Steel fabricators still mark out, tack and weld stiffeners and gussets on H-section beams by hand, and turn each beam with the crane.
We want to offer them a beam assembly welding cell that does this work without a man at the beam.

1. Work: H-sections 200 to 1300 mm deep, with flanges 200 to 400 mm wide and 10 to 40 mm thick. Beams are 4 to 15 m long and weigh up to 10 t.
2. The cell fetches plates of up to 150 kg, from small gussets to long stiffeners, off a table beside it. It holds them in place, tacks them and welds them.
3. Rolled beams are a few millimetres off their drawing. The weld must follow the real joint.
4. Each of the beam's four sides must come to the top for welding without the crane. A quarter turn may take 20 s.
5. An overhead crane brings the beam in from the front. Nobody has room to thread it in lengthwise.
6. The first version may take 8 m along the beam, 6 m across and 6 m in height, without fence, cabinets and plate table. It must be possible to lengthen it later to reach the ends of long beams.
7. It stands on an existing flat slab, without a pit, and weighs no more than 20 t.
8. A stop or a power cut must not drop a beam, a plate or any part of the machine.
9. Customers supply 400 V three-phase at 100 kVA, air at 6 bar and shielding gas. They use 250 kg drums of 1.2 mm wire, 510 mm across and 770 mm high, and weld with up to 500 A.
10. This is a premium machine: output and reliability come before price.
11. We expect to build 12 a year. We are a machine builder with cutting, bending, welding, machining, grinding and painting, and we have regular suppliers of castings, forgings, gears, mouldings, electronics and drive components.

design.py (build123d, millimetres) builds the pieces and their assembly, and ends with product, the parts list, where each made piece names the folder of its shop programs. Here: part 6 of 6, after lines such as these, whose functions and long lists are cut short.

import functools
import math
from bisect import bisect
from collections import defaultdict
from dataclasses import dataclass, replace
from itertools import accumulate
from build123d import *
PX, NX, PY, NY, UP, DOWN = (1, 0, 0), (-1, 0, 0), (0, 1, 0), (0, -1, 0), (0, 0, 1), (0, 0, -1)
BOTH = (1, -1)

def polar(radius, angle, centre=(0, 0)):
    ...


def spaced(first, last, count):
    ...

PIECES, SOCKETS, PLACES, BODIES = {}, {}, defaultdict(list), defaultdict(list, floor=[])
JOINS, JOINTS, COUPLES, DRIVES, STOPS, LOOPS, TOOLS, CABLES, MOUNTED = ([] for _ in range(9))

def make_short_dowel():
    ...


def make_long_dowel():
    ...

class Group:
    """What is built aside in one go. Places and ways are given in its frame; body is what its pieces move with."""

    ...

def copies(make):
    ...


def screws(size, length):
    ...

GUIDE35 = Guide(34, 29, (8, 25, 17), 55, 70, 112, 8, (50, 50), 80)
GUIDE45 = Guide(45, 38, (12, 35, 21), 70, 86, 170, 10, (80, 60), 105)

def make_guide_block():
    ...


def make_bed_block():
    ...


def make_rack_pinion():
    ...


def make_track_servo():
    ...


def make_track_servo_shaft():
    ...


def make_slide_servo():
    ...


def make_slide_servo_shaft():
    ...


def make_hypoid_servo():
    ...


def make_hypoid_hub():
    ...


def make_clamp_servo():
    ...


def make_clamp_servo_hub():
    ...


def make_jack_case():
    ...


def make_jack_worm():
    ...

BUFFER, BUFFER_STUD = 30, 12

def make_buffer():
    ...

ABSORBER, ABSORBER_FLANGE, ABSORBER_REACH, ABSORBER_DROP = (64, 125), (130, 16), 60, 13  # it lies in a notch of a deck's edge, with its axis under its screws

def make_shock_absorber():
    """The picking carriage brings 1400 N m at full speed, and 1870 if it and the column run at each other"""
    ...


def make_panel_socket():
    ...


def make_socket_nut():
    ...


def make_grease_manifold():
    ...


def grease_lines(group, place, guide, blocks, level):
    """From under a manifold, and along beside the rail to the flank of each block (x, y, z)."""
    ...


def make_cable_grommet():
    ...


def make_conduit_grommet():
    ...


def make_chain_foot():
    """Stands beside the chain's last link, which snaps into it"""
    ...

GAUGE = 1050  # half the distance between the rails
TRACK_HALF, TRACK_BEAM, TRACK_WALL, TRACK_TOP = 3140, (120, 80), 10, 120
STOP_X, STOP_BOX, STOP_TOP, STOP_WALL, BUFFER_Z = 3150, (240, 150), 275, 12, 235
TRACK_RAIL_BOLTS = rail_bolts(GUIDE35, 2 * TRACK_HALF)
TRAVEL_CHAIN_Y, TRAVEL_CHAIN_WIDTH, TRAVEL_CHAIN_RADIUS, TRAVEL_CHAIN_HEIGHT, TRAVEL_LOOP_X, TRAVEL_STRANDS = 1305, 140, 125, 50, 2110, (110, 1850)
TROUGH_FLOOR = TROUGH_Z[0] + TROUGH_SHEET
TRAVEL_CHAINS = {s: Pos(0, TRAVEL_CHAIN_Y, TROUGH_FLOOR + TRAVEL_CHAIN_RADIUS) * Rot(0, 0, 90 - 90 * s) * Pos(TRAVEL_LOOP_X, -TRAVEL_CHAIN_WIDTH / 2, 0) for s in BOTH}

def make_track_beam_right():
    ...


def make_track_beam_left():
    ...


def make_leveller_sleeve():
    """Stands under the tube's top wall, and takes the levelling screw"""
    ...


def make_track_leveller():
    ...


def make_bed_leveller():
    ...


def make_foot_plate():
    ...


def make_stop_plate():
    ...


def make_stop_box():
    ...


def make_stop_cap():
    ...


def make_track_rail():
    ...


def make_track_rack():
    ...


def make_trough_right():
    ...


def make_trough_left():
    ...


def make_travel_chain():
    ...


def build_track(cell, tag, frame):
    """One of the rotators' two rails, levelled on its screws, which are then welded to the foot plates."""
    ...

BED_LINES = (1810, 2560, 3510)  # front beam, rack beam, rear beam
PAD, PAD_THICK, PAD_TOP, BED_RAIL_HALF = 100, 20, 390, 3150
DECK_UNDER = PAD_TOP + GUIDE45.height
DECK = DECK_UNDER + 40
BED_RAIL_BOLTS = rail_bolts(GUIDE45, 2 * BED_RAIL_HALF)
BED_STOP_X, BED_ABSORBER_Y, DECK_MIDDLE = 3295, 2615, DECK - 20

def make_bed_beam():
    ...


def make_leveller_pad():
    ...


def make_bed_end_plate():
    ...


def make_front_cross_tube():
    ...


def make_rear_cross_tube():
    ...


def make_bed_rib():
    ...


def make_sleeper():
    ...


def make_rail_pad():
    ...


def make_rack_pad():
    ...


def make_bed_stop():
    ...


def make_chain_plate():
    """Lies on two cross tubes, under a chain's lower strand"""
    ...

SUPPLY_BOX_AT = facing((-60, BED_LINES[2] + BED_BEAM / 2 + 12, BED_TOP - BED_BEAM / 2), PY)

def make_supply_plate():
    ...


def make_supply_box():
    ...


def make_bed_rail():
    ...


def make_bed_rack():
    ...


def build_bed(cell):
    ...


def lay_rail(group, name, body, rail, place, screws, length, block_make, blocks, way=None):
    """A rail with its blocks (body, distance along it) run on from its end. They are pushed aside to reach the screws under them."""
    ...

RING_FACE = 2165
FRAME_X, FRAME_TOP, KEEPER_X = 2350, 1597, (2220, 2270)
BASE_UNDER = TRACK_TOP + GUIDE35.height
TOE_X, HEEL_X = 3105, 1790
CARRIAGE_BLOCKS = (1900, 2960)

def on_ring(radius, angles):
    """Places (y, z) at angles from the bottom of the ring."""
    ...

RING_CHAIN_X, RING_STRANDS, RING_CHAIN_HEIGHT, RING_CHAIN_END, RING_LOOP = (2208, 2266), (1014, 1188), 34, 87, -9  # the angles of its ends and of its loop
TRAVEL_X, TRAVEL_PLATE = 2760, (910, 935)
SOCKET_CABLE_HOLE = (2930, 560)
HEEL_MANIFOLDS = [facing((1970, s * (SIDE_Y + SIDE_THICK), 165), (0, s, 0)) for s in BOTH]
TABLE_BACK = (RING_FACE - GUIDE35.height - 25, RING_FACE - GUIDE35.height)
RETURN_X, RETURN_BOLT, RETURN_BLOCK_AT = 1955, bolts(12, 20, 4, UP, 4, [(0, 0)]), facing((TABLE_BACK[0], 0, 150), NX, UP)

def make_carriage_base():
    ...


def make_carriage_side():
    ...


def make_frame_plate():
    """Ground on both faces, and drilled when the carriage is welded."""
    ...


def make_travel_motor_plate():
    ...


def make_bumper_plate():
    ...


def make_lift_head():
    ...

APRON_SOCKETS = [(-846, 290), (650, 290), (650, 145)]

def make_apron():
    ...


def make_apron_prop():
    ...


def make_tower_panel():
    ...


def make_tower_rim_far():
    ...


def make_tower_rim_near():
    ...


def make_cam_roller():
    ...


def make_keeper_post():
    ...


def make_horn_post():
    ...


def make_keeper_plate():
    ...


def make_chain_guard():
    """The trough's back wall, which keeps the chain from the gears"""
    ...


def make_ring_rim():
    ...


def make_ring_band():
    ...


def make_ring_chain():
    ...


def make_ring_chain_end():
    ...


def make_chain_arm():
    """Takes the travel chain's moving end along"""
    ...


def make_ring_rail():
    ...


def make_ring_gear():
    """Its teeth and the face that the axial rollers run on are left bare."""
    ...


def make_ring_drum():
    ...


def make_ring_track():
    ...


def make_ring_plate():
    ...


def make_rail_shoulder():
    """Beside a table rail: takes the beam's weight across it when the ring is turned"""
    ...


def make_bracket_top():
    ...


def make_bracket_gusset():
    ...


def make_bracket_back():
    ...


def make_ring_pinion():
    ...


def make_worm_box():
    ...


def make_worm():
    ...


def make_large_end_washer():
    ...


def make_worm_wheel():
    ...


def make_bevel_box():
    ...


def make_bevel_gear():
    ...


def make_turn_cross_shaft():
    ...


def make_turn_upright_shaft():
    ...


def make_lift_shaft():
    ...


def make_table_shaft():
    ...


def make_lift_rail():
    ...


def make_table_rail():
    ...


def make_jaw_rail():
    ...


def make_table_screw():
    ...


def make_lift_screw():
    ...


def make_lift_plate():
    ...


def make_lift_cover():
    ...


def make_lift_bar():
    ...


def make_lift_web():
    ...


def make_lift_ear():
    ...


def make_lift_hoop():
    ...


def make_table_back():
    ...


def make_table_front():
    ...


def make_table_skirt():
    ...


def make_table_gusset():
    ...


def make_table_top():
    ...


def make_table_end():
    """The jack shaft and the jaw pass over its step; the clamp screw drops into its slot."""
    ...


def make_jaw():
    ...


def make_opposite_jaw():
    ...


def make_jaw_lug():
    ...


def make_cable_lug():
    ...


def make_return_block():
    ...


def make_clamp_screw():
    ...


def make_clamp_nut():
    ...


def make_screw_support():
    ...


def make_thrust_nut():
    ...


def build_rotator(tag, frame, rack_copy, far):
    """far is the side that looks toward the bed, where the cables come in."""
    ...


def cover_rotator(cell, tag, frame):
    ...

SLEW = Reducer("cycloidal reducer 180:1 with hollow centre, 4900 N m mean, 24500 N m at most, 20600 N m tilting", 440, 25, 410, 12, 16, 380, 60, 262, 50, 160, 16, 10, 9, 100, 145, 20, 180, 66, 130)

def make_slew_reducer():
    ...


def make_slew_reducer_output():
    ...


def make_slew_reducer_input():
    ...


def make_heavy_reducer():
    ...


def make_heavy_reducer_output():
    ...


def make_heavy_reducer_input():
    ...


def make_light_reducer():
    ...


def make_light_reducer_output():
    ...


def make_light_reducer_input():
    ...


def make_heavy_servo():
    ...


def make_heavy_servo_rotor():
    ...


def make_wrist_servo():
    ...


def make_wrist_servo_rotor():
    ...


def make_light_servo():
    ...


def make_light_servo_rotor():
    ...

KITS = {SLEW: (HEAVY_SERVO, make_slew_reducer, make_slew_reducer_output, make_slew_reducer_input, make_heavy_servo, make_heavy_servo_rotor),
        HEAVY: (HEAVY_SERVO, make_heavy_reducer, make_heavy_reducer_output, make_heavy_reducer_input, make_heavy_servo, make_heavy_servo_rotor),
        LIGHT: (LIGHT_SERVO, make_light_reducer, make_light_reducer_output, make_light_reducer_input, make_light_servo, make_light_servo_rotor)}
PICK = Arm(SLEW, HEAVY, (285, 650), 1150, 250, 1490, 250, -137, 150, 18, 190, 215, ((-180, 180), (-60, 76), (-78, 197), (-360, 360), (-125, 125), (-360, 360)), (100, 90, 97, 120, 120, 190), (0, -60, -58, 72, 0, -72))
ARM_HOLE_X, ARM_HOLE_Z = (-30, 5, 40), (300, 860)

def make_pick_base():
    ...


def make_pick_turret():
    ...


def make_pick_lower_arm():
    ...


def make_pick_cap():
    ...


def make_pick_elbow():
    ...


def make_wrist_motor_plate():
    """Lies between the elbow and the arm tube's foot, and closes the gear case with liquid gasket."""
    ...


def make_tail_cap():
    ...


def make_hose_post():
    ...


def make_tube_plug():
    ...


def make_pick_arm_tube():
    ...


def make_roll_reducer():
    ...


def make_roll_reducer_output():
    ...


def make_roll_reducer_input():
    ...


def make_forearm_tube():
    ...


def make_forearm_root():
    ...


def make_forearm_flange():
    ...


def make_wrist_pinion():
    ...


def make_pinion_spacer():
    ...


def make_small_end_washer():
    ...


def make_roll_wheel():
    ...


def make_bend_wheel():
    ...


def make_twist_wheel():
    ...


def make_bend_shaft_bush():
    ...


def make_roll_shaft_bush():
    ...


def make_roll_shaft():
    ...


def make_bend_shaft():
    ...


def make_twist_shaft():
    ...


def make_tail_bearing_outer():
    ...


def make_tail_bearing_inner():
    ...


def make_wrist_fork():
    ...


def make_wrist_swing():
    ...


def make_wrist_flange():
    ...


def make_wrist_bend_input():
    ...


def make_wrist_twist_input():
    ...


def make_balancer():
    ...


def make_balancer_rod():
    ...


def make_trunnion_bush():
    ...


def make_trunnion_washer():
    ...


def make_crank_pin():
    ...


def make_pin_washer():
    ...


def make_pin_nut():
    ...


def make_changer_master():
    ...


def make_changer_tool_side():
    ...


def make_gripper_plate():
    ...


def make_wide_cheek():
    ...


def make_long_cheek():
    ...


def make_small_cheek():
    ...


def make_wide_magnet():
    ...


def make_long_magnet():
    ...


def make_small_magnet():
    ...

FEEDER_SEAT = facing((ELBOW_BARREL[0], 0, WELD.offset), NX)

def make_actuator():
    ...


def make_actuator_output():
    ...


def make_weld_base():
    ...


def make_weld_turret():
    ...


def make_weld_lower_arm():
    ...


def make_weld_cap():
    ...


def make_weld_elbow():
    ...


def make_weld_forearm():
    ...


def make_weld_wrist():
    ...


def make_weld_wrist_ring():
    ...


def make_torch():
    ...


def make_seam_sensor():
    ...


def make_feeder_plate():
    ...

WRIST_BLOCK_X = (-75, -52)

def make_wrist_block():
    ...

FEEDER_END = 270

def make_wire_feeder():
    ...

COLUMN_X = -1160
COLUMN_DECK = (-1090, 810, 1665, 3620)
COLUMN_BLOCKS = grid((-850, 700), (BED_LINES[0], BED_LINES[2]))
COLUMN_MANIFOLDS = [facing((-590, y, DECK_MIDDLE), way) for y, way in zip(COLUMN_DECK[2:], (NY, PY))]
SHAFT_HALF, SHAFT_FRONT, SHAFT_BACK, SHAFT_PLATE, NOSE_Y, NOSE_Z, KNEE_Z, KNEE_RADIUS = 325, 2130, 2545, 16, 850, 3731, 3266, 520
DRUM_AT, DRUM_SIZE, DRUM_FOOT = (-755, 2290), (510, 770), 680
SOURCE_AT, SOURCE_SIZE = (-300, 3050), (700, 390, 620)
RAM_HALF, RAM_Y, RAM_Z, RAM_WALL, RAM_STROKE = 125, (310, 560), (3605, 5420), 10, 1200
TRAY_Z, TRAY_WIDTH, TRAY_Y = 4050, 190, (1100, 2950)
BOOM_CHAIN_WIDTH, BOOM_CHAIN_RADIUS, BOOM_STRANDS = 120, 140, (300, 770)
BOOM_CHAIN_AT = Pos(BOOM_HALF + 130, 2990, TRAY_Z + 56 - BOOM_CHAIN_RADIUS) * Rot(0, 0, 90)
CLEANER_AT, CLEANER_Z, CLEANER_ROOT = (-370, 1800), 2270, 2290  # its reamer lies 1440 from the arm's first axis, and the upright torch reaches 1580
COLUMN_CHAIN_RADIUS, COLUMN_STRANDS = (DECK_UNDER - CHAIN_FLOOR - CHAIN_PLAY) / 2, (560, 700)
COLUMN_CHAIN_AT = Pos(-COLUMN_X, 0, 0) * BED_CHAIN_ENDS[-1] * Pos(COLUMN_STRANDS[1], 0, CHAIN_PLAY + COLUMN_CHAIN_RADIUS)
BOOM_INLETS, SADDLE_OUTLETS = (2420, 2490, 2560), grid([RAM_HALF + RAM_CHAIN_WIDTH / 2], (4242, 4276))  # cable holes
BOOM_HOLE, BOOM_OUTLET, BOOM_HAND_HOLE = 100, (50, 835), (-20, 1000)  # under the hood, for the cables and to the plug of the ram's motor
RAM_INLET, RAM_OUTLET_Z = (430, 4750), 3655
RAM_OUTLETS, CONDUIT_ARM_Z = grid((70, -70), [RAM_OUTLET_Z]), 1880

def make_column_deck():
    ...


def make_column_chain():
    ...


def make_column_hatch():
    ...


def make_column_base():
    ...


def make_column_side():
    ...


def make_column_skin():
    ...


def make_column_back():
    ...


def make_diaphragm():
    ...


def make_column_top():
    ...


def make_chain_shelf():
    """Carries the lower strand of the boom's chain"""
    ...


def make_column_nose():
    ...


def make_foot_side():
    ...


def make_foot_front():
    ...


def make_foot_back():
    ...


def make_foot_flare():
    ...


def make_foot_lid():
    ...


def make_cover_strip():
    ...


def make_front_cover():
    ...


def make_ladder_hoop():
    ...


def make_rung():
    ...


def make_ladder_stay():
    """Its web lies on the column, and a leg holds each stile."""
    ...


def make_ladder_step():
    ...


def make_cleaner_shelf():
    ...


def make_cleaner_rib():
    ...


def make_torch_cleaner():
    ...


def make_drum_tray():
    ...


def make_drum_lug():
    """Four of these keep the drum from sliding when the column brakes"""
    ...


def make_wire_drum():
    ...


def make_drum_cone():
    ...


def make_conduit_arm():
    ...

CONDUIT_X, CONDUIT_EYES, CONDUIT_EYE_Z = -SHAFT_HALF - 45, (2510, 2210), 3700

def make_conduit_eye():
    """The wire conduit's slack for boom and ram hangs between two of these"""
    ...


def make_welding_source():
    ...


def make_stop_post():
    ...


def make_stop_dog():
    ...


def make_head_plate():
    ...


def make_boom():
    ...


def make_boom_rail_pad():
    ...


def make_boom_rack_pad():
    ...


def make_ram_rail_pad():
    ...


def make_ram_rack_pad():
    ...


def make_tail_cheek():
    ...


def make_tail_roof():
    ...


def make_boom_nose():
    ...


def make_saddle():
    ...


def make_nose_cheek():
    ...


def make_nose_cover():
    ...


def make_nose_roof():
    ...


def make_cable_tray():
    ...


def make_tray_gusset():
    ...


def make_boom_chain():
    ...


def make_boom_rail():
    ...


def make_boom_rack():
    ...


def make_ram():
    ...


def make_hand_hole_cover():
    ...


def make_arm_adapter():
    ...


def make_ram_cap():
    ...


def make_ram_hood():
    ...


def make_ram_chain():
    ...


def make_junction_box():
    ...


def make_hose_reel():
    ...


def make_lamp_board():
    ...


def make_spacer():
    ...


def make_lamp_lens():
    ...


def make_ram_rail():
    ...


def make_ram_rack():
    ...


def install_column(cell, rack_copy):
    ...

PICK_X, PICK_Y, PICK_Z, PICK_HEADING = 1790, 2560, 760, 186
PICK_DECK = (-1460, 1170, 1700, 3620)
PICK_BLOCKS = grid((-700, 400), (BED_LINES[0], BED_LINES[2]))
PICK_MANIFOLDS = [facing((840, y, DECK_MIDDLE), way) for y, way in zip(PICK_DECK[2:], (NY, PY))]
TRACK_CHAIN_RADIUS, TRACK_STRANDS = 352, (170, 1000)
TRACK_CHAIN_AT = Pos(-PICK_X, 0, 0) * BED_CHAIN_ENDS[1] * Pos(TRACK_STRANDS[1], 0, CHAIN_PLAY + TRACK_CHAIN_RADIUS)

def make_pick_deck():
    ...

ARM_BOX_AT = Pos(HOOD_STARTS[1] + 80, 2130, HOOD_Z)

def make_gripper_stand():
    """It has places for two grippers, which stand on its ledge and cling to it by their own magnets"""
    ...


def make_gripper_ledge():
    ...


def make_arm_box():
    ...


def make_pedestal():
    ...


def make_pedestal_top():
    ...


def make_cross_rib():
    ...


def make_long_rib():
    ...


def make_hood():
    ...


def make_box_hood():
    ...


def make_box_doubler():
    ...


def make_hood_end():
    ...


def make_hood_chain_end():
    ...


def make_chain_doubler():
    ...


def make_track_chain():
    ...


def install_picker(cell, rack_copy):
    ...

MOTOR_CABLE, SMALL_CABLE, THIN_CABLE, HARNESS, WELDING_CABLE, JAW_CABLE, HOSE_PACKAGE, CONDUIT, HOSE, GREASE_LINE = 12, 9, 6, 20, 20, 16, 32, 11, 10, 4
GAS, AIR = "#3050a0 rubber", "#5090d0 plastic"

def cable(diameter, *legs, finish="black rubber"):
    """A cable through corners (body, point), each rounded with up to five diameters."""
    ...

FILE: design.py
def plug(name, lead=80):
    body, place = SOCKETS[name]
    return Group(name, body, place).run((0, 0, lead), (0, 0, 0))


def in_chain(body, place, radius, across, lower, upper):
    """From the lower strand's end round the loop and out of the upper strand."""
    bend = [(polar(radius / math.cos(math.pi / 16), a)[0], across, polar(radius / math.cos(math.pi / 16), a)[1]) for a in spaced(-78.75, 78.75, 8)]
    return Group("chain", body, place).run((-lower, across, -radius), *bend, (-upper, across, radius))


def from_supply(x, y, z):
    """Out of the terminal box, and along under the bed."""
    start, under = SUPPLY_BOX_AT.position, TROUGH_FLOOR + TRAVEL_CHAIN_HEIGHT / 2
    return Group("bed", "floor").run((x, start.Y + 70, start.Z - 90), (x, start.Y + 70, under), (x, y, under), *([(x, y, z)] if z > under else []))


def wire_rotator(tag, frame, far):
    carriage, ring, lift, table = (Group(part, f"{tag} {part}", frame) for part in ("carriage", "ring", "lift beam", "table"))
    radius, middle = TRAVEL_CHAIN_RADIUS - TRAVEL_CHAIN_HEIGHT / 2, TROUGH_FLOOR + TRAVEL_CHAIN_RADIUS

    def feed(k):
        """Lane k of the travel chain, then over the carriage's side to the frame."""
        y, x = TRAVEL_CHAIN_Y - 52 + 17 * k, 2090 + 22 * k
        across = TRAVEL_CHAIN_WIDTH / 2 + far * (y - TRAVEL_CHAIN_Y)
        return (from_supply(far * (190 - 22 * k), y, 0) + in_chain("floor", TRAVEL_CHAINS[far], radius, across, TRAVEL_STRANDS[1], 30)
                + carriage.run((1880, far * y, middle + radius), (1880, far * y, 420), (x, far * y, 420), (x, far * (1040 + 12 * k), 420)))

    def behind(k, y):
        """Along the frame's foot, and through its window."""
        x = FRAME_X - 12 - 15 * k
        return feed(k) + carriage.run((x, far * (1040 + 12 * k), 420), (x, far * 800, 250), (x, y + far * 150, 250), (x, y, 330), (2500, y, 320))

    for s, place in zip(BOTH, HEEL_MANIFOLDS):
        grease_lines(carriage, place, GUIDE35, [(x, s * GAUGE, BASE_UNDER - 20) for x in CARRIAGE_BLOCKS], TRACK_TOP + 10)
    cable(MOTOR_CABLE, behind(0, 520), carriage.run((TRAVEL_X, 586, 300)), plug(tag + " travel")[1:])
    cable(MOTOR_CABLE, behind(1, 460), carriage.run((2600, 400, 270)), plug(tag + " turn", 160))
    cable(MOTOR_CABLE, behind(2, -400), carriage.run((2520, -800, 300)), lift.run((2520, -800, 400), (2495, 100, 350)), plug(tag + " lift")[1:])
    near, high, low = (carriage.run((TOE_X - 110, *c), (TOE_X - 12, *c)) for c in APRON_SOCKETS)
    cable(SMALL_CABLE, behind(3, -470), carriage.run((2600, -520, 290)), near)
    cable(SMALL_CABLE, near[::-1], high)
    cable(SMALL_CABLE, high[::-1], carriage.run((*SOCKET_CABLE_HOLE, 270), (*SOCKET_CABLE_HOLE, 145)), low)

    def round_ring(k, x):
        """Up behind the guard, round the ring's chain, through a bracket, and down behind the table, with slack for its stroke."""
        inner, outer = RING_STRANDS[0] + RING_CHAIN_HEIGHT / 2, RING_STRANDS[1] - RING_CHAIN_HEIGHT / 2
        lane, y, z = lambda points: [(x, far * u, v) for u, v in points], 1070 + 22 * (k - 4), 1470 + 26 * (k - 4) + 8
        loop = [polar((outer - inner) / 2, RING_LOOP - 90 - a, on_ring((inner + outer) / 2, [RING_LOOP])[0]) for a in spaced(22.5, 157.5, 4)]
        angles = spaced(RING_CHAIN_END, RING_LOOP, 13)
        back = RING_FACE - 27
        return (feed(k) + carriage.run((2310, far * y, 420), (2310, far * y, 1545), (x, far * 1160, 1545), *lane(on_ring(outer, angles) + loop + on_ring(inner, angles[:0:-1])))
                + ring.run((x, far * inner, z), (back, far * (y - 55), z), (back, far * (y - 55), 640 - 25 * (k - 4)), (back, far * 760, 620 - 25 * (k - 4))) + table.run((back, far * (700 - 40 * k), 470)))

    cable(MOTOR_CABLE, round_ring(4, 2217), table.run((2040, far * 500, 470), *([(1935, 330, 300), (1935, -300, 230)] if far > 0 else []), (2025, -300, 250)), plug(tag + " centre", 140))
    cable(MOTOR_CABLE, round_ring(5, 2231), table.run((1990, far * 460, 470), (1900, far * 400, 250), (1900, 200, 250)), plug(tag + " clamp", 140))
    block_x, block_z = TABLE_BACK[0] - 35, RETURN_BLOCK_AT.position.Z
    cable(WELDING_CABLE, round_ring(6, 2251), table.run((block_x, far * 420, 440), (block_x, far * 220, block_z), (block_x, far * 50, block_z)))
    for k, s in enumerate(BOTH):
        cable(JAW_CABLE, plug(f"{tag} jaw {k + 1}", 110)[::-1], table.run((RETURN_X - 20, s * 620, 330), (RETURN_X, s * 25, block_z), (TABLE_BACK[0] - 60, s * 25, block_z)))


def grease_deck(group, manifolds, blocks):
    for place, line in zip(manifolds, BED_LINES[::2]):
        grease_lines(group, place, GUIDE45, [(x, y, DECK_UNDER - 15) for x, y in blocks if y == line], DECK_UNDER - 30)

def wire_column(arm):
    frame = Pos(COLUMN_X, 0, 0)
    column, boom, ram = (Group(body, body, frame) for body in ("column", "boom", "ram"))
    turret, lower, elbow, fore, wrist, flange = arm[1:]
    feeder = Group("feeder", elbow.body, elbow.frame * FEEDER_SEAT)

    lane = lambda k: COLUMN_CHAIN_AT.position.Y - 22 - 19.5 * k

    def feed(k):
        radius = COLUMN_CHAIN_RADIUS - 25
        return from_supply(-410 + 23 * k, lane(k), COLUMN_CHAIN_AT.position.Z - radius) + in_chain("column", frame * COLUMN_CHAIN_AT, radius, 22 + 19.5 * k, COLUMN_STRANDS[1] - 10, COLUMN_STRANDS[0] - 10)

    def shaft(k, x):
        """Under the deck, and up inside the column."""
        return column.run((330 - 20 * k, lane(k), 436), (330 - 20 * k, 2400 - 18 * k, 440), (x, 2400 - 18 * k, 440), (x, 2400 - 18 * k, 3200))

    def along_boom(k):
        """Up through the column's top, round the boom's chain and into the boom."""
        across, radius = (25, 58, 92)[k], BOOM_CHAIN_RADIUS - 25
        x = BOOM_CHAIN_AT.position.X - across
        return (column.run((x, 2150, 3550), (x, 2150, BOOM_CHAIN_AT.position.Z - radius)) + in_chain("boom", frame * BOOM_CHAIN_AT, radius, across, BOOM_STRANDS[1] - 200, BOOM_STRANDS[0] - 10)
                + boom.run((x, BOOM_INLETS[k], TRAY_Z + 45), (70 - 35 * k, BOOM_INLETS[k], TRAY_Z + 45), (70 - 35 * k, 1250, TRAY_Z + 45 + 25 * (k < 2))))

    def down_ram(k):
        """Over the boom, through the saddle, round the ram's chain and into the ram."""
        x, y, z, inside = SADDLE_OUTLETS[k][0] + 2, 568 + 29 * k, SADDLE_OUTLETS[k][1], 440 - 29 * k
        return (boom.run((70 - 35 * k, BOOM_OUTLET[1] + 45, 4125), (70 - 35 * k, BOOM_OUTLET[1] - 20, z), (x, 740, z), (x, y, z), (x, y, 4100))
                + ram.run((x, y, 3805 - 29 * k), (x, inside, 3805 - 29 * k), (x, inside, RAM_INLET[1] + 25), (-75, inside, RAM_INLET[1] + 25), (-75, 350 + 160 * k, RAM_INLET[1] - 300)))

    def loop(x, reach, z):
        """The slack for axis 1."""
        return ram.run((x, reach, RAM_OUTLET_Z), (x + 30, reach + 30, z)) + [(turret.body, point) for _, point in ram.run((x + 60, 640, z - 30))]

    grease_deck(column, COLUMN_MANIFOLDS, COLUMN_BLOCKS)
    source_side = SOURCE_AT[0] + SOURCE_SIZE[0] / 2
    cable(HARNESS, feed(0), column.run((280, lane(0), 436), (280, 2920, 980), (source_side, 2920, 980)))
    cable(WELDING_CABLE, feed(1.2), column.run((200, lane(1.2), 436), (200, lane(1.2), 560), (260, 3100, 640), (source_side, 3100, 640)))  # the welding return
    cable(HOSE, feed(2.1), column.run((240, lane(2.1), 436), (240, lane(2.1), 900), (240, 2970, 900), (source_side, 2970, 900)), finish=GAS)
    cable(HARNESS, feed(3.2), shaft(3.2, 130), along_boom(0), down_ram(0), ram.run((-80, 350, 3730), (-80, RAM_Y[0], 3730)))
    cleaner = lambda k, z: shaft(k, -120)[:3] + column.run((-120, 2340, z), (-SHAFT_HALF - 150, 2340, z), (-SHAFT_HALF - 150, 2340, z + 130), (CLEANER_AT[0] - 30, CLEANER_AT[1] + 200, z + 130), (CLEANER_AT[0] - 30, CLEANER_AT[1] + 60, z + 130))
    cable(THIN_CABLE, feed(4.3), cleaner(4.3, 2266))
    cable(HOSE, feed(5), cleaner(5, 2256), finish=AIR)
    cable(MOTOR_CABLE, feed(6), shaft(6, 60), along_boom(2), boom.run((-20, 1120, 4160)), plug("ram", 70))
    cable(MOTOR_CABLE, feed(7), shaft(7, -20), plug("boom", 300))
    cable(MOTOR_CABLE, feed(8), column.run((400, lane(8), 436), (400, lane(8), 700), (600, 2700, 900), (660, 2690, 872)), plug("column")[1:])

    # welding current and gas, wire, and the torch cable in the hollow wrist
    dress = lambda y, z: turret.run((-60, y, z - 110), (190, y, z - 70), (230, y + 10, z)) + [(lower.body, point) for _, point in turret.run((60, y + 10, z + 10), (-280, y + 30, z - 10))]
    cable(HOSE_PACKAGE, column.run((source_side, 3000, 640), (360, 3000, 640), (360, 2900, 440), (360, 2430, 440), (90, 2410, 440), (90, 2410, 3200)), along_boom(1), down_ram(1),
          ram.run((RAM_OUTLETS[1][0], 490, RAM_OUTLET_Z), (RAM_OUTLETS[1][0], 640, RAM_OUTLET_Z)), loop(-20, 790, 3500), turret.run((-215, -165, 170)), dress(-180, 370), elbow.run((70, -200, -110), (-170, -150, -90), (-260, -30, 20)), feeder.run((0, 88, 150)))
    arch = lambda y0, y1, z, rise: [(CONDUIT_X, y0 + (y1 - y0) * share, z + rise * up) for share, up in ((0, 0), (0.27, 1), (0.73, 1), (1, 0))]
    rear, front = CONDUIT_EYES
    slack = [*arch(rear + 320, rear, CONDUIT_EYE_Z + 100, 90), *arch(rear, front, 2560, -90), *arch(front, front - 320, CONDUIT_EYE_Z + 100, 90)]
    cable(CONDUIT, column.run((*DRUM_AT, DRUM_FOOT + DRUM_SIZE[1] + 310), (*DRUM_AT, 2100), (-600, rear + 320, 2330), (CONDUIT_X, rear + 320, 2800), *slack, (CONDUIT_X, front - 320, 3300)),
          feeder.run((0, 0, FEEDER_END + 260), (0, 0, FEEDER_END)), finish="#8a8a8a plastic")
    hollow = lambda y, z: fore.run((400, y, z)) + wrist.run((-45, y, z), (15, y, z))
    cable(WELDING_CABLE, feeder.run((0, 0, 50)), hollow(0, 0), flange.run((5, 0, 0)))

    # from the junction box to the lamp and the arm's motors, and through the wrist's block to its actuators and the seam sensor
    ram_front = lambda x, z: ram.run((x, RAM_Y[0], z), (x, RAM_Y[0] + 45, z))
    cable(SMALL_CABLE, ram_front(68, 3718), ram.run((30, 370, 3810), (-102, 435, 3810)), plug("weld 1", 52))
    cable(THIN_CABLE, ram_front(60, 3718), ram.run((0, 350, 3900), (0, 350, 5260), (0, RAM_Y[0] - 12, 5260), (0, RAM_Y[0] - 12, 5200)))
    out = lambda k: ram.run((70 + 5 * (k - 1), RAM_Y[0], RAM_OUTLET_Z + 7 * (k % 2) - 3), (70 + 5 * (k - 1), 600, RAM_OUTLET_Z + 7 * (k % 2) - 3)) + loop(70 + 12 * k, 720 + 45 * k, 3530 - 12 * k)
    cable(SMALL_CABLE, out(0), turret.run((-60, -165, 250), (60, -173, 400), (60, -173, 560)), plug("weld 2", 60))
    cable(SMALL_CABLE, out(1), dress(-160, 385), elbow.run((110, -173, 0), (90, -173, 110)), plug("weld 3", 60))
    cable(MOTOR_CABLE, out(2), dress(-140, 372), elbow.run((120, -110, 90), (-10, -160, 170)), feeder.run((-160, 0, 30), (WRIST_BLOCK_X[0], 0, 30)))
    inside = lambda y, z: feeder.run((WRIST_BLOCK_X[1], -z * 1.2, 32), (y * 1.2, -z * 1.2, 32), (y, -z, -60))
    cable(THIN_CABLE, inside(0, 14)[:2], feeder.run((0, -17, -15)), plug("weld 4", 50))
    cable(THIN_CABLE, inside(-13, 0), fore.run((130, -13, 0), (240, -87, 0), (400, -103, 0)), plug("weld 5", 60))
    cable(THIN_CABLE, feeder.run((WRIST_BLOCK_X[1], 12, 44), (-8, 30, 44), (24, 16, 40), (16, 0, 8), (13, 0, -60)), fore.run((400, 13, 0)), wrist.run((-45, 25, 0)), plug("weld 6", 35))
    cable(THIN_CABLE, inside(0, -13), fore.run((400, 0, -13)), wrist.run((-30, 20, 30), (40, 10, 80)), flange.run((-5, 0, 75), (10, 0, 60), (30, 0, 60)))


def wire_picker(arm):
    frame = Pos(PICK_X, 0, 0)
    carriage = Group("carriage", "pick carriage", frame)
    turret, lower, elbow, fore, wrist, flange = arm[1:]
    box = ARM_BOX_AT.position

    def feed(k):
        across, radius = 60 + 40 * k, TRACK_CHAIN_RADIUS - 40
        return from_supply(220 + 35 * k, TRACK_CHAIN_AT.position.Y + across, TRACK_CHAIN_AT.position.Z - radius) + in_chain(carriage.body, frame * TRACK_CHAIN_AT, radius, across, TRACK_STRANDS[1] - 10, 260)

    def under_deck(k, y):
        """Down from the box and through a window of the deck."""
        x, across = polar(11, 51 * k)
        return carriage.run((box.X + x, box.Y + across, box.Z), (box.X + x, box.Y + across, box.Z - 90), (700, y - 150, 700), (700, y, 600), (700, y, 440))

    grease_deck(carriage, PICK_MANIFOLDS, PICK_BLOCKS)
    cable(28, feed(0), carriage.run((900, 2250, 780), (box.X, box.Y, 780), tuple(box)))
    cable(HOSE, feed(1), carriage.run((880, 2290, 810), (box.X + 12, box.Y + 10, 810), (box.X + 12, box.Y + 10, box.Z)), finish=AIR)
    cable(MOTOR_CABLE, feed(2), carriage.run((850, 2340, 800), (850, 2340, 435), (-1000, 2150, 435), (-1000, 2150, 872), (-1000, 2770, 872)), plug("pick track", 176))
    cable(MOTOR_CABLE, under_deck(6, 2720), carriage.run((80, 2720, 440), (-20, 2725, 482)), plug("pick 1", 70))

    def up_turret(k):
        """Up through the middle of axis 1, where it twists along 500, and out of the turret by a driver's way."""
        x, y = polar(17, 60 * k)
        angle = SLEW.output_turn + 360 / SLEW.output_count * (1 + k // 2)
        way = polar(6.5, angle + 90 + 180 * k, polar(SLEW.output_circle / 2, angle))
        return (under_deck(k, PICK_Y - 32 + 13 * k) + carriage.run((x, PICK_Y + y, 440), (x, PICK_Y + y, PICK_Z + 100))
                + turret.run((way[0] / 4, way[1] / 4, 235), (*way, 300), (*way, 470)))

    def through_arm(k, side):
        """In at the shoulder, out below the elbow."""
        x, (low, high) = ARM_HOLE_X[k // 2] + 6 * (-1) ** k, ARM_HOLE_Z
        return lower.run((x, 40, low - 80), (x, -90, low), (x, PICK.middle, low), (x, PICK.middle, high), (x, PICK.middle + side * 150, high))

    def over_elbow(k):
        y = PICK.middle - 110 - 13 * (k % 2)
        return lower.run((13 * k - 30, y, PICK.lower - 120)) + elbow.run((110 + 13 * k, y, 120), (120 + 13 * k, -290, 260 + 10 * k))

    cable(MOTOR_CABLE, up_turret(0), turret.run((130, 200, 470)), plug("pick 2", 120))
    cable(MOTOR_CABLE, up_turret(1), through_arm(0, 1), elbow.run((130, 60, -200)), plug("pick 3"))
    cable(MOTOR_CABLE, up_turret(2), through_arm(2, -1), over_elbow(2), elbow.run((60, -175, 378), (-58, -20, 372), (-58, 200, 340)), plug("pick 4", 65))
    cable(MOTOR_CABLE, up_turret(3), through_arm(3, -1), over_elbow(3), elbow.run((60, -170, 360), (-50, -20, 350), (-50, 200, 230)), plug("pick 5", 65))
    cable(MOTOR_CABLE, up_turret(4), through_arm(4, -1), over_elbow(4)[:2], elbow.run((120, -300, 240)), plug("pick 6"))
    beside = lambda group, *points: [(group.body, p) for _, p in elbow.run(*[(x, y, PICK.offset) for x, y in points])]
    cable(MOTOR_CABLE, up_turret(5), through_arm(5, -1), over_elbow(5)[:2], beside(elbow, (260, -260), (450, -142), (680, -138)), beside(fore, (900, -170), (1300, -135)), beside(wrist, (1490, -190), (1640, -130)),
          beside(flange, (1760, -180), (1850, -160), (1850, -98)))


# ---------------------------------------------------------------- the cell

def build_cell():
    cell = Group("cell", "floor")
    frames = {"right": Location(), "left": Rot(0, 0, 180)}
    tracks = {tag: build_track(cell, tag, frame) for tag, frame in frames.items()}
    for (tag, frame), other in zip(frames.items(), list(frames)[::-1]):
        blocks = [(f"{tag} carriage", x) for x in CARRIAGE_BLOCKS] + [(f"{other} carriage", -x) for x in CARRIAGE_BLOCKS]
        lay_rail(cell, tag + " track rail", "floor", make_track_rail, frame * Pos(0, GAUGE, TRACK_TOP), TRACK_RAIL_BOLTS, 2 * TRACK_HALF, make_guide_block, blocks)
    bed_rack, bed_stops = build_bed(cell)
    blocks = [("column", COLUMN_X + x) for x, _ in COLUMN_BLOCKS[::2]] + [("pick carriage", PICK_X + x) for x, _ in PICK_BLOCKS[::2]]
    for k, y in enumerate(BED_LINES[::2]):
        lay_rail(cell, f"bed rail {k + 1}", "floor", make_bed_rail, Pos(0, y, PAD_TOP), BED_RAIL_BOLTS, 2 * BED_RAIL_HALF, make_bed_block, blocks)
    for (tag, frame), far in zip(frames.items(), BOTH):
        rotator, bumpers = build_rotator(tag, frame, tracks[tag][0], far)
        cell.mount(rotator, UP, 500)
        site = cover_rotator(cell, tag, frame)
        wire_rotator(tag, frame, far)
        site.joint(tag + " travel", "slide", "floor", site.body, (FRAME_X, 0, TRACK_TOP), NX, (TOE_X + BUFFER - STOP_X, 2 * HEEL_X - BUFFER))
        STOPS.append({"joint": tag + " travel", "at": TOE_X + BUFFER - STOP_X, "between": [bumpers[0][0], tracks[tag][1][0]]})
    column, weld_arm, (middle_absorber, left_absorber) = install_column(cell, bed_rack)
    picker, pick_arm, pick_deck, right_absorber = install_picker(cell, bed_rack)
    wire_column(weld_arm)
    wire_picker(pick_arm)
    left_end = ABSORBER_REACH - BED_STOP_X - COLUMN_X - COLUMN_DECK[0]
    right_end = BED_STOP_X - ABSORBER_REACH - PICK_X - PICK_DECK[1]
    gap = PICK_X + PICK_DECK[0] - COLUMN_X - COLUMN_DECK[1] - ABSORBER_REACH
    column.joint("column", "slide", "floor", "column", (0, BED_LINES[1], DECK), PX, (left_end, gap))
    picker.joint("pick track", "slide", "floor", picker.body, (0, BED_LINES[1], DECK), PX, (-gap, right_end))
    STOPS.extend([{"joint": "column", "at": left_end, "between": [left_absorber, bed_stops[-1]]}, {"joint": "column", "at": gap, "between": [middle_absorber, pick_deck]},
                  {"joint": "pick track", "at": right_end, "between": [right_absorber, bed_stops[1]]}, {"joint": "pick track", "at": -gap, "between": [middle_absorber, pick_deck]}])
    return cell.steps


def both(**moves):
    """The same move on both rotators, which face each other."""
    return {f"{tag} {joint}": value * (side if joint == "turn" else 1) for joint, value in moves.items() for tag, side in (("right", 1), ("left", -1))}


def axes(tag, *angles):
    return {f"{tag} {k + 1}": angle for k, angle in enumerate(angles)}


SHOW = [{"move": both(travel=250, lift=400), "seconds": 1},
        {"move": both(lift=0, centre=450, clamp=545) | axes("pick", 30, 35, 15, -72, 0, 72) | {"boom": 300}, "seconds": 1.5},
        {"move": axes("pick", 62, 85, 45, -72, -40, 72) | axes("weld", 20, 80, 45, 30, -10, 40) | {"pick track": -300, "column": 300, "ram": 450, "boom": 500}, "seconds": 1.5},
        {"move": axes("pick", 30, 35, 15, -40, 0, 110) | axes("weld", -20, 95, 55, -30, -20, -40) | {"column": -300, "ram": 650}, "light": True, "seconds": 1.5},
        {"move": both(turn=90) | {"ram": 200}, "seconds": 1.5}]

if __name__ == "__main__":
    order = build_cell()
    assembly = Compound(children=[
        *copies(make_short_dowel),  # Short dowel
        *copies(make_long_dowel),  # Long dowel
        *copies(make_guide_block),  # Guide block
        *copies(make_bed_block),  # Bed block
        *copies(make_rack_pinion),  # Rack pinion
        *copies(make_track_servo),  # Track servo
        *copies(make_track_servo_shaft),  # Track servo shaft
        *copies(make_slide_servo),  # Slide servo
        *copies(make_slide_servo_shaft),  # Slide servo shaft
        *copies(make_hypoid_servo),  # Hypoid servo
        *copies(make_hypoid_hub),  # Hypoid hub
        *copies(make_clamp_servo),  # Clamp servo
        *copies(make_clamp_servo_hub),  # Clamp servo hub
        *copies(make_jack_case),  # Jack case
        *copies(make_jack_worm),  # Jack worm
        *copies(make_buffer),  # Buffer
        *copies(make_shock_absorber),  # Shock absorber
        *copies(make_panel_socket),  # Panel socket
        *copies(make_socket_nut),  # Socket nut
        *copies(make_grease_manifold),  # Grease manifold
        *copies(make_cable_grommet),  # Cable grommet
        *copies(make_conduit_grommet),  # Conduit grommet
        *copies(make_chain_foot),  # Chain foot
        *copies(make_track_beam_right),  # Track beam right
        *copies(make_track_beam_left),  # Track beam left
        *copies(make_leveller_sleeve),  # Leveller sleeve
        *copies(make_track_leveller),  # Track leveller
        *copies(make_bed_leveller),  # Bed leveller
        *copies(make_foot_plate),  # Foot plate
        *copies(make_stop_plate),  # Stop plate
        *copies(make_stop_box),  # Stop box
        *copies(make_stop_cap),  # Stop cap
        *copies(make_track_rail),  # Track rail
        *copies(make_track_rack),  # Track rack
        *copies(make_trough_right),  # Trough right
        *copies(make_trough_left),  # Trough left
        *copies(make_travel_chain),  # Travel chain
        *copies(make_bed_beam),  # Bed beam
        *copies(make_leveller_pad),  # Leveller pad
        *copies(make_bed_end_plate),  # Bed end plate
        *copies(make_front_cross_tube),  # Front cross tube
        *copies(make_rear_cross_tube),  # Rear cross tube
        *copies(make_bed_rib),  # Bed rib
        *copies(make_sleeper),  # Sleeper
        *copies(make_rail_pad),  # Rail pad
        *copies(make_rack_pad),  # Rack pad
        *copies(make_bed_stop),  # Bed stop
        *copies(make_chain_plate),  # Chain plate
        *copies(make_supply_plate),  # Supply plate
        *copies(make_supply_box),  # Supply box
        *copies(make_bed_rail),  # Bed rail
        *copies(make_bed_rack),  # Bed rack
        *copies(make_carriage_base),  # Carriage base
        *copies(make_carriage_side),  # Carriage side
        *copies(make_frame_plate),  # Frame plate
        *copies(make_travel_motor_plate),  # Travel motor plate
        *copies(make_bumper_plate),  # Bumper plate
        *copies(make_lift_head),  # Lift head
        *copies(make_apron),  # Apron
        *copies(make_apron_prop),  # Apron prop
        *copies(make_tower_panel),  # Tower panel
        *copies(make_tower_rim_far),  # Tower rim far
        *copies(make_tower_rim_near),  # Tower rim near
        *copies(make_cam_roller),  # Cam roller
        *copies(make_keeper_post),  # Keeper post
        *copies(make_horn_post),  # Horn post
        *copies(make_keeper_plate),  # Keeper plate
        *copies(make_chain_guard),  # Chain guard
        *copies(make_ring_rim),  # Ring rim
        *copies(make_ring_band),  # Ring band
        *copies(make_ring_chain),  # Ring chain
        *copies(make_ring_chain_end),  # Ring chain end
        *copies(make_chain_arm),  # Chain arm
        *copies(make_ring_rail),  # Ring rail
        *copies(make_ring_gear),  # Ring gear
        *copies(make_ring_drum),  # Ring drum
        *copies(make_ring_track),  # Ring track
        *copies(make_ring_plate),  # Ring plate
        *copies(make_rail_shoulder),  # Rail shoulder
        *copies(make_bracket_top),  # Bracket top
        *copies(make_bracket_gusset),  # Bracket gusset
        *copies(make_bracket_back),  # Bracket back
        *copies(make_ring_pinion),  # Ring pinion
        *copies(make_worm_box),  # Worm box
        *copies(make_worm),  # Worm
        *copies(make_large_end_washer),  # Large end washer
        *copies(make_worm_wheel),  # Worm wheel
        *copies(make_bevel_box),  # Bevel box
        *copies(make_bevel_gear),  # Bevel gear
        *copies(make_turn_cross_shaft),  # Turn cross shaft
        *copies(make_turn_upright_shaft),  # Turn upright shaft
        *copies(make_lift_shaft),  # Lift shaft
        *copies(make_table_shaft),  # Table shaft
        *copies(make_lift_rail),  # Lift rail
        *copies(make_table_rail),  # Table rail
        *copies(make_jaw_rail),  # Jaw rail
        *copies(make_table_screw),  # Table screw
        *copies(make_lift_screw),  # Lift screw
        *copies(make_lift_plate),  # Lift plate
        *copies(make_lift_cover),  # Lift cover
        *copies(make_lift_bar),  # Lift bar
        *copies(make_lift_web),  # Lift web
        *copies(make_lift_ear),  # Lift ear
        *copies(make_lift_hoop),  # Lift hoop
        *copies(make_table_back),  # Table back
        *copies(make_table_front),  # Table front
        *copies(make_table_skirt),  # Table skirt
        *copies(make_table_gusset),  # Table gusset
        *copies(make_table_top),  # Table top
        *copies(make_table_end),  # Table end
        *copies(make_jaw),  # Jaw
        *copies(make_opposite_jaw),  # Opposite jaw
        *copies(make_jaw_lug),  # Jaw lug
        *copies(make_cable_lug),  # Cable lug
        *copies(make_return_block),  # Return block
        *copies(make_clamp_screw),  # Clamp screw
        *copies(make_clamp_nut),  # Clamp nut
        *copies(make_screw_support),  # Screw support
        *copies(make_thrust_nut),  # Thrust nut
        *copies(make_slew_reducer),  # Slew reducer
        *copies(make_slew_reducer_output),  # Slew reducer output
        *copies(make_slew_reducer_input),  # Slew reducer input
        *copies(make_heavy_reducer),  # Heavy reducer
        *copies(make_heavy_reducer_output),  # Heavy reducer output
        *copies(make_heavy_reducer_input),  # Heavy reducer input
        *copies(make_light_reducer),  # Light reducer
        *copies(make_light_reducer_output),  # Light reducer output
        *copies(make_light_reducer_input),  # Light reducer input
        *copies(make_heavy_servo),  # Heavy servo
        *copies(make_heavy_servo_rotor),  # Heavy servo rotor
        *copies(make_wrist_servo),  # Wrist servo
        *copies(make_wrist_servo_rotor),  # Wrist servo rotor
        *copies(make_light_servo),  # Light servo
        *copies(make_light_servo_rotor),  # Light servo rotor
        *copies(make_pick_base),  # Pick base
        *copies(make_pick_turret),  # Pick turret
        *copies(make_pick_lower_arm),  # Pick lower arm
        *copies(make_pick_cap),  # Pick cap
        *copies(make_pick_elbow),  # Pick elbow
        *copies(make_wrist_motor_plate),  # Wrist motor plate
        *copies(make_tail_cap),  # Tail cap
        *copies(make_hose_post),  # Hose post
        *copies(make_tube_plug),  # Tube plug
        *copies(make_pick_arm_tube),  # Pick arm tube
        *copies(make_roll_reducer),  # Roll reducer
        *copies(make_roll_reducer_output),  # Roll reducer output
        *copies(make_roll_reducer_input),  # Roll reducer input
        *copies(make_forearm_tube),  # Forearm tube
        *copies(make_forearm_root),  # Forearm root
        *copies(make_forearm_flange),  # Forearm flange
        *copies(make_wrist_pinion),  # Wrist pinion
        *copies(make_pinion_spacer),  # Pinion spacer
        *copies(make_small_end_washer),  # Small end washer
        *copies(make_roll_wheel),  # Roll wheel
        *copies(make_bend_wheel),  # Bend wheel
        *copies(make_twist_wheel),  # Twist wheel
        *copies(make_bend_shaft_bush),  # Bend shaft bush
        *copies(make_roll_shaft_bush),  # Roll shaft bush
        *copies(make_roll_shaft),  # Roll shaft
        *copies(make_bend_shaft),  # Bend shaft
        *copies(make_twist_shaft),  # Twist shaft
        *copies(make_tail_bearing_outer),  # Tail bearing outer
        *copies(make_tail_bearing_inner),  # Tail bearing inner
        *copies(make_wrist_fork),  # Wrist fork
        *copies(make_wrist_swing),  # Wrist swing
        *copies(make_wrist_flange),  # Wrist flange
        *copies(make_wrist_bend_input),  # Wrist bend input
        *copies(make_wrist_twist_input),  # Wrist twist input
        *copies(make_balancer),  # Balancer
        *copies(make_balancer_rod),  # Balancer rod
        *copies(make_trunnion_bush),  # Trunnion bush
        *copies(make_trunnion_washer),  # Trunnion washer
        *copies(make_crank_pin),  # Crank pin
        *copies(make_pin_washer),  # Pin washer
        *copies(make_pin_nut),  # Pin nut
        *copies(make_changer_master),  # Changer master
        *copies(make_changer_tool_side),  # Changer tool side
        *copies(make_gripper_plate),  # Gripper plate
        *copies(make_wide_cheek),  # Wide cheek
        *copies(make_long_cheek),  # Long cheek
        *copies(make_small_cheek),  # Small cheek
        *copies(make_wide_magnet),  # Wide magnet
        *copies(make_long_magnet),  # Long magnet
        *copies(make_small_magnet),  # Small magnet
        *copies(make_actuator),  # Actuator
        *copies(make_actuator_output),  # Actuator output
        *copies(make_weld_base),  # Weld base
        *copies(make_weld_turret),  # Weld turret
        *copies(make_weld_lower_arm),  # Weld lower arm
        *copies(make_weld_cap),  # Weld cap
        *copies(make_weld_elbow),  # Weld elbow
        *copies(make_weld_forearm),  # Weld forearm
        *copies(make_weld_wrist),  # Weld wrist
        *copies(make_weld_wrist_ring),  # Weld wrist ring
        *copies(make_torch),  # Torch
        *copies(make_seam_sensor),  # Seam sensor
        *copies(make_feeder_plate),  # Feeder plate
        *copies(make_wrist_block),  # Wrist block
        *copies(make_wire_feeder),  # Wire feeder
        *copies(make_column_deck),  # Column deck
        *copies(make_column_chain),  # Column chain
        *copies(make_column_hatch),  # Column hatch
        *copies(make_column_base),  # Column base
        *copies(make_column_side),  # Column side
        *copies(make_column_skin),  # Column skin
        *copies(make_column_back),  # Column back
        *copies(make_diaphragm),  # Diaphragm
        *copies(make_column_top),  # Column top
        *copies(make_chain_shelf),  # Chain shelf
        *copies(make_column_nose),  # Column nose
        *copies(make_foot_side),  # Foot side
        *copies(make_foot_front),  # Foot front
        *copies(make_foot_back),  # Foot back
        *copies(make_foot_flare),  # Foot flare
        *copies(make_foot_lid),  # Foot lid
        *copies(make_cover_strip),  # Cover strip
        *copies(make_front_cover),  # Front cover
        *copies(make_ladder_hoop),  # Ladder hoop
        *copies(make_rung),  # Rung
        *copies(make_ladder_stay),  # Ladder stay
        *copies(make_ladder_step),  # Ladder step
        *copies(make_cleaner_shelf),  # Cleaner shelf
        *copies(make_cleaner_rib),  # Cleaner rib
        *copies(make_torch_cleaner),  # Torch cleaner
        *copies(make_drum_tray),  # Drum tray
        *copies(make_drum_lug),  # Drum lug
        *copies(make_wire_drum),  # Wire drum
        *copies(make_drum_cone),  # Drum cone
        *copies(make_conduit_arm),  # Conduit arm
        *copies(make_conduit_eye),  # Conduit eye
        *copies(make_welding_source),  # Welding source
        *copies(make_stop_post),  # Stop post
        *copies(make_stop_dog),  # Stop dog
        *copies(make_head_plate),  # Head plate
        *copies(make_boom),  # Boom
        *copies(make_boom_rail_pad),  # Boom rail pad
        *copies(make_boom_rack_pad),  # Boom rack pad
        *copies(make_ram_rail_pad),  # Ram rail pad
        *copies(make_ram_rack_pad),  # Ram rack pad
        *copies(make_tail_cheek),  # Tail cheek
        *copies(make_tail_roof),  # Tail roof
        *copies(make_boom_nose),  # Boom nose
        *copies(make_saddle),  # Saddle
        *copies(make_nose_cheek),  # Nose cheek
        *copies(make_nose_cover),  # Nose cover
        *copies(make_nose_roof),  # Nose roof
        *copies(make_cable_tray),  # Cable tray
        *copies(make_tray_gusset),  # Tray gusset
        *copies(make_boom_chain),  # Boom chain
        *copies(make_boom_rail),  # Boom rail
        *copies(make_boom_rack),  # Boom rack
        *copies(make_ram),  # Ram
        *copies(make_hand_hole_cover),  # Hand hole cover
        *copies(make_arm_adapter),  # Arm adapter
        *copies(make_ram_cap),  # Ram cap
        *copies(make_ram_hood),  # Ram hood
        *copies(make_ram_chain),  # Ram chain
        *copies(make_junction_box),  # Junction box
        *copies(make_hose_reel),  # Hose reel
        *copies(make_lamp_board),  # Lamp board
        *copies(make_spacer),  # Spacer
        *copies(make_lamp_lens),  # Lamp lens
        *copies(make_ram_rail),  # Ram rail
        *copies(make_ram_rack),  # Ram rack
        *copies(make_pick_deck),  # Pick deck
        *copies(make_gripper_stand),  # Gripper stand
        *copies(make_gripper_ledge),  # Gripper ledge
        *copies(make_arm_box),  # Arm box
        *copies(make_pedestal),  # Pedestal
        *copies(make_pedestal_top),  # Pedestal top
        *copies(make_cross_rib),  # Cross rib
        *copies(make_long_rib),  # Long rib
        *copies(make_hood),  # Hood
        *copies(make_box_hood),  # Box hood
        *copies(make_box_doubler),  # Box doubler
        *copies(make_hood_end),  # Hood end
        *copies(make_hood_chain_end),  # Hood chain end
        *copies(make_chain_doubler),  # Chain doubler
        *copies(make_track_chain),  # Track chain
        *screws(3, 12),  # Screw M3x12
        *screws(4, 30),  # Screw M4x30
        *screws(4, 50),  # Screw M4x50
        *screws(5, 8),  # Screw M5x8
        *screws(5, 10),  # Screw M5x10
        *screws(5, 12),  # Screw M5x12
        *screws(5, 20),  # Screw M5x20
        *screws(5, 60),  # Screw M5x60
        *screws(6, 10),  # Screw M6x10
        *screws(6, 12),  # Screw M6x12
        *screws(6, 16),  # Screw M6x16
        *screws(6, 20),  # Screw M6x20
        *screws(6, 25),  # Screw M6x25
        *screws(6, 30),  # Screw M6x30
        *screws(8, 12),  # Screw M8x12
        *screws(8, 16),  # Screw M8x16
        *screws(8, 20),  # Screw M8x20
        *screws(8, 25),  # Screw M8x25
        *screws(8, 30),  # Screw M8x30
        *screws(8, 35),  # Screw M8x35
        *screws(10, 25),  # Screw M10x25
        *screws(10, 30),  # Screw M10x30
        *screws(10, 35),  # Screw M10x35
        *screws(10, 40),  # Screw M10x40
        *screws(10, 45),  # Screw M10x45
        *screws(10, 50),  # Screw M10x50
        *screws(12, 20),  # Screw M12x20
        *screws(12, 35),  # Screw M12x35
        *screws(12, 45),  # Screw M12x45
        *screws(12, 70),  # Screw M12x70
        *screws(12, 150),  # Screw M12x150
        *screws(12, 170),  # Screw M12x170
        *screws(16, 35),  # Screw M16x35
        *screws(16, 40),  # Screw M16x40
        *screws(16, 45),  # Screw M16x45
        *screws(20, 40),  # Screw M20x40
        *screws(20, 60),  # Screw M20x60
    ])

    product = {
        "name": "Beam assembly welding cell",
        "yearly": 12,
        "pieces": PIECES,
        "bodies": BODIES,
        "joins": JOINS,
        "joints": JOINTS,
        "couples": COUPLES,
        "loops": LOOPS,
        "stops": STOPS,
        "drives": DRIVES,
        "tools": TOOLS,
        # Supply: 400 V three-phase, 100 kVA, from cabinets that stand apart; their cables, the shielding gas and air at 6 bar come to the bed's terminal box.
        #   The cabinets hold the main switch and a breaker for each rail. Every cable to a motor has an earth core, and each frame is earthed by it
        #   400 V servo rail, 80 A: one drive for each of the ten rotator motors, column, boom, ram, picking track and the picking arm's six motors, each on its own cable
        #   200 V servo rail, 30 A: the drives of the welding arm's axes 1 to 3, through the harness and the junction box on the ram
        #   48 V rail, 20 A: the drives of the three wrist actuators, through the harness, the junction box and the terminal block behind the forearm
        #   400 V, 40 A: the welding source, which gives 500 A to the torch and 42 V, 3 A to the feeder; the return runs from the four jaws through the rotators' chains to the terminal box, and through the column's chain to the source
        #   24 V rail, 30 A: all brakes (an output on each drive), seam sensor, lamp board, torch cleaner, tool changer, magnets and the aprons' sockets (outputs of the cell's controller)
        #   Gas: through the column's chain to the source, in the hose package to the feeder's valve, and through the torch cable to the nozzle. Air: to the torch cleaner, and to the tool changer's valve in the arm box
        #   Each encoder is absolute and reaches its drive in the motor's cable; the drives hold every axis inside its limits. Stop buttons, on the cabinets and the fence, cut the drives and the arc on two channels; magnets and clamps hold without power.
        "cables": CABLES,
        "order": order,
        "carries": [{"on": [f"{rest}-{k}"], "newtons": 49000} for rest in ("Table top", "Lift bar") for k in (1, 2)],  # a beam of 10 t, on the tables or on the loading lifts
        "spec": {"grams": 17_000_000, "volts": 400},
        "stands": False,
        "mounted": MOUNTED,
        "show": SHOW,
    }
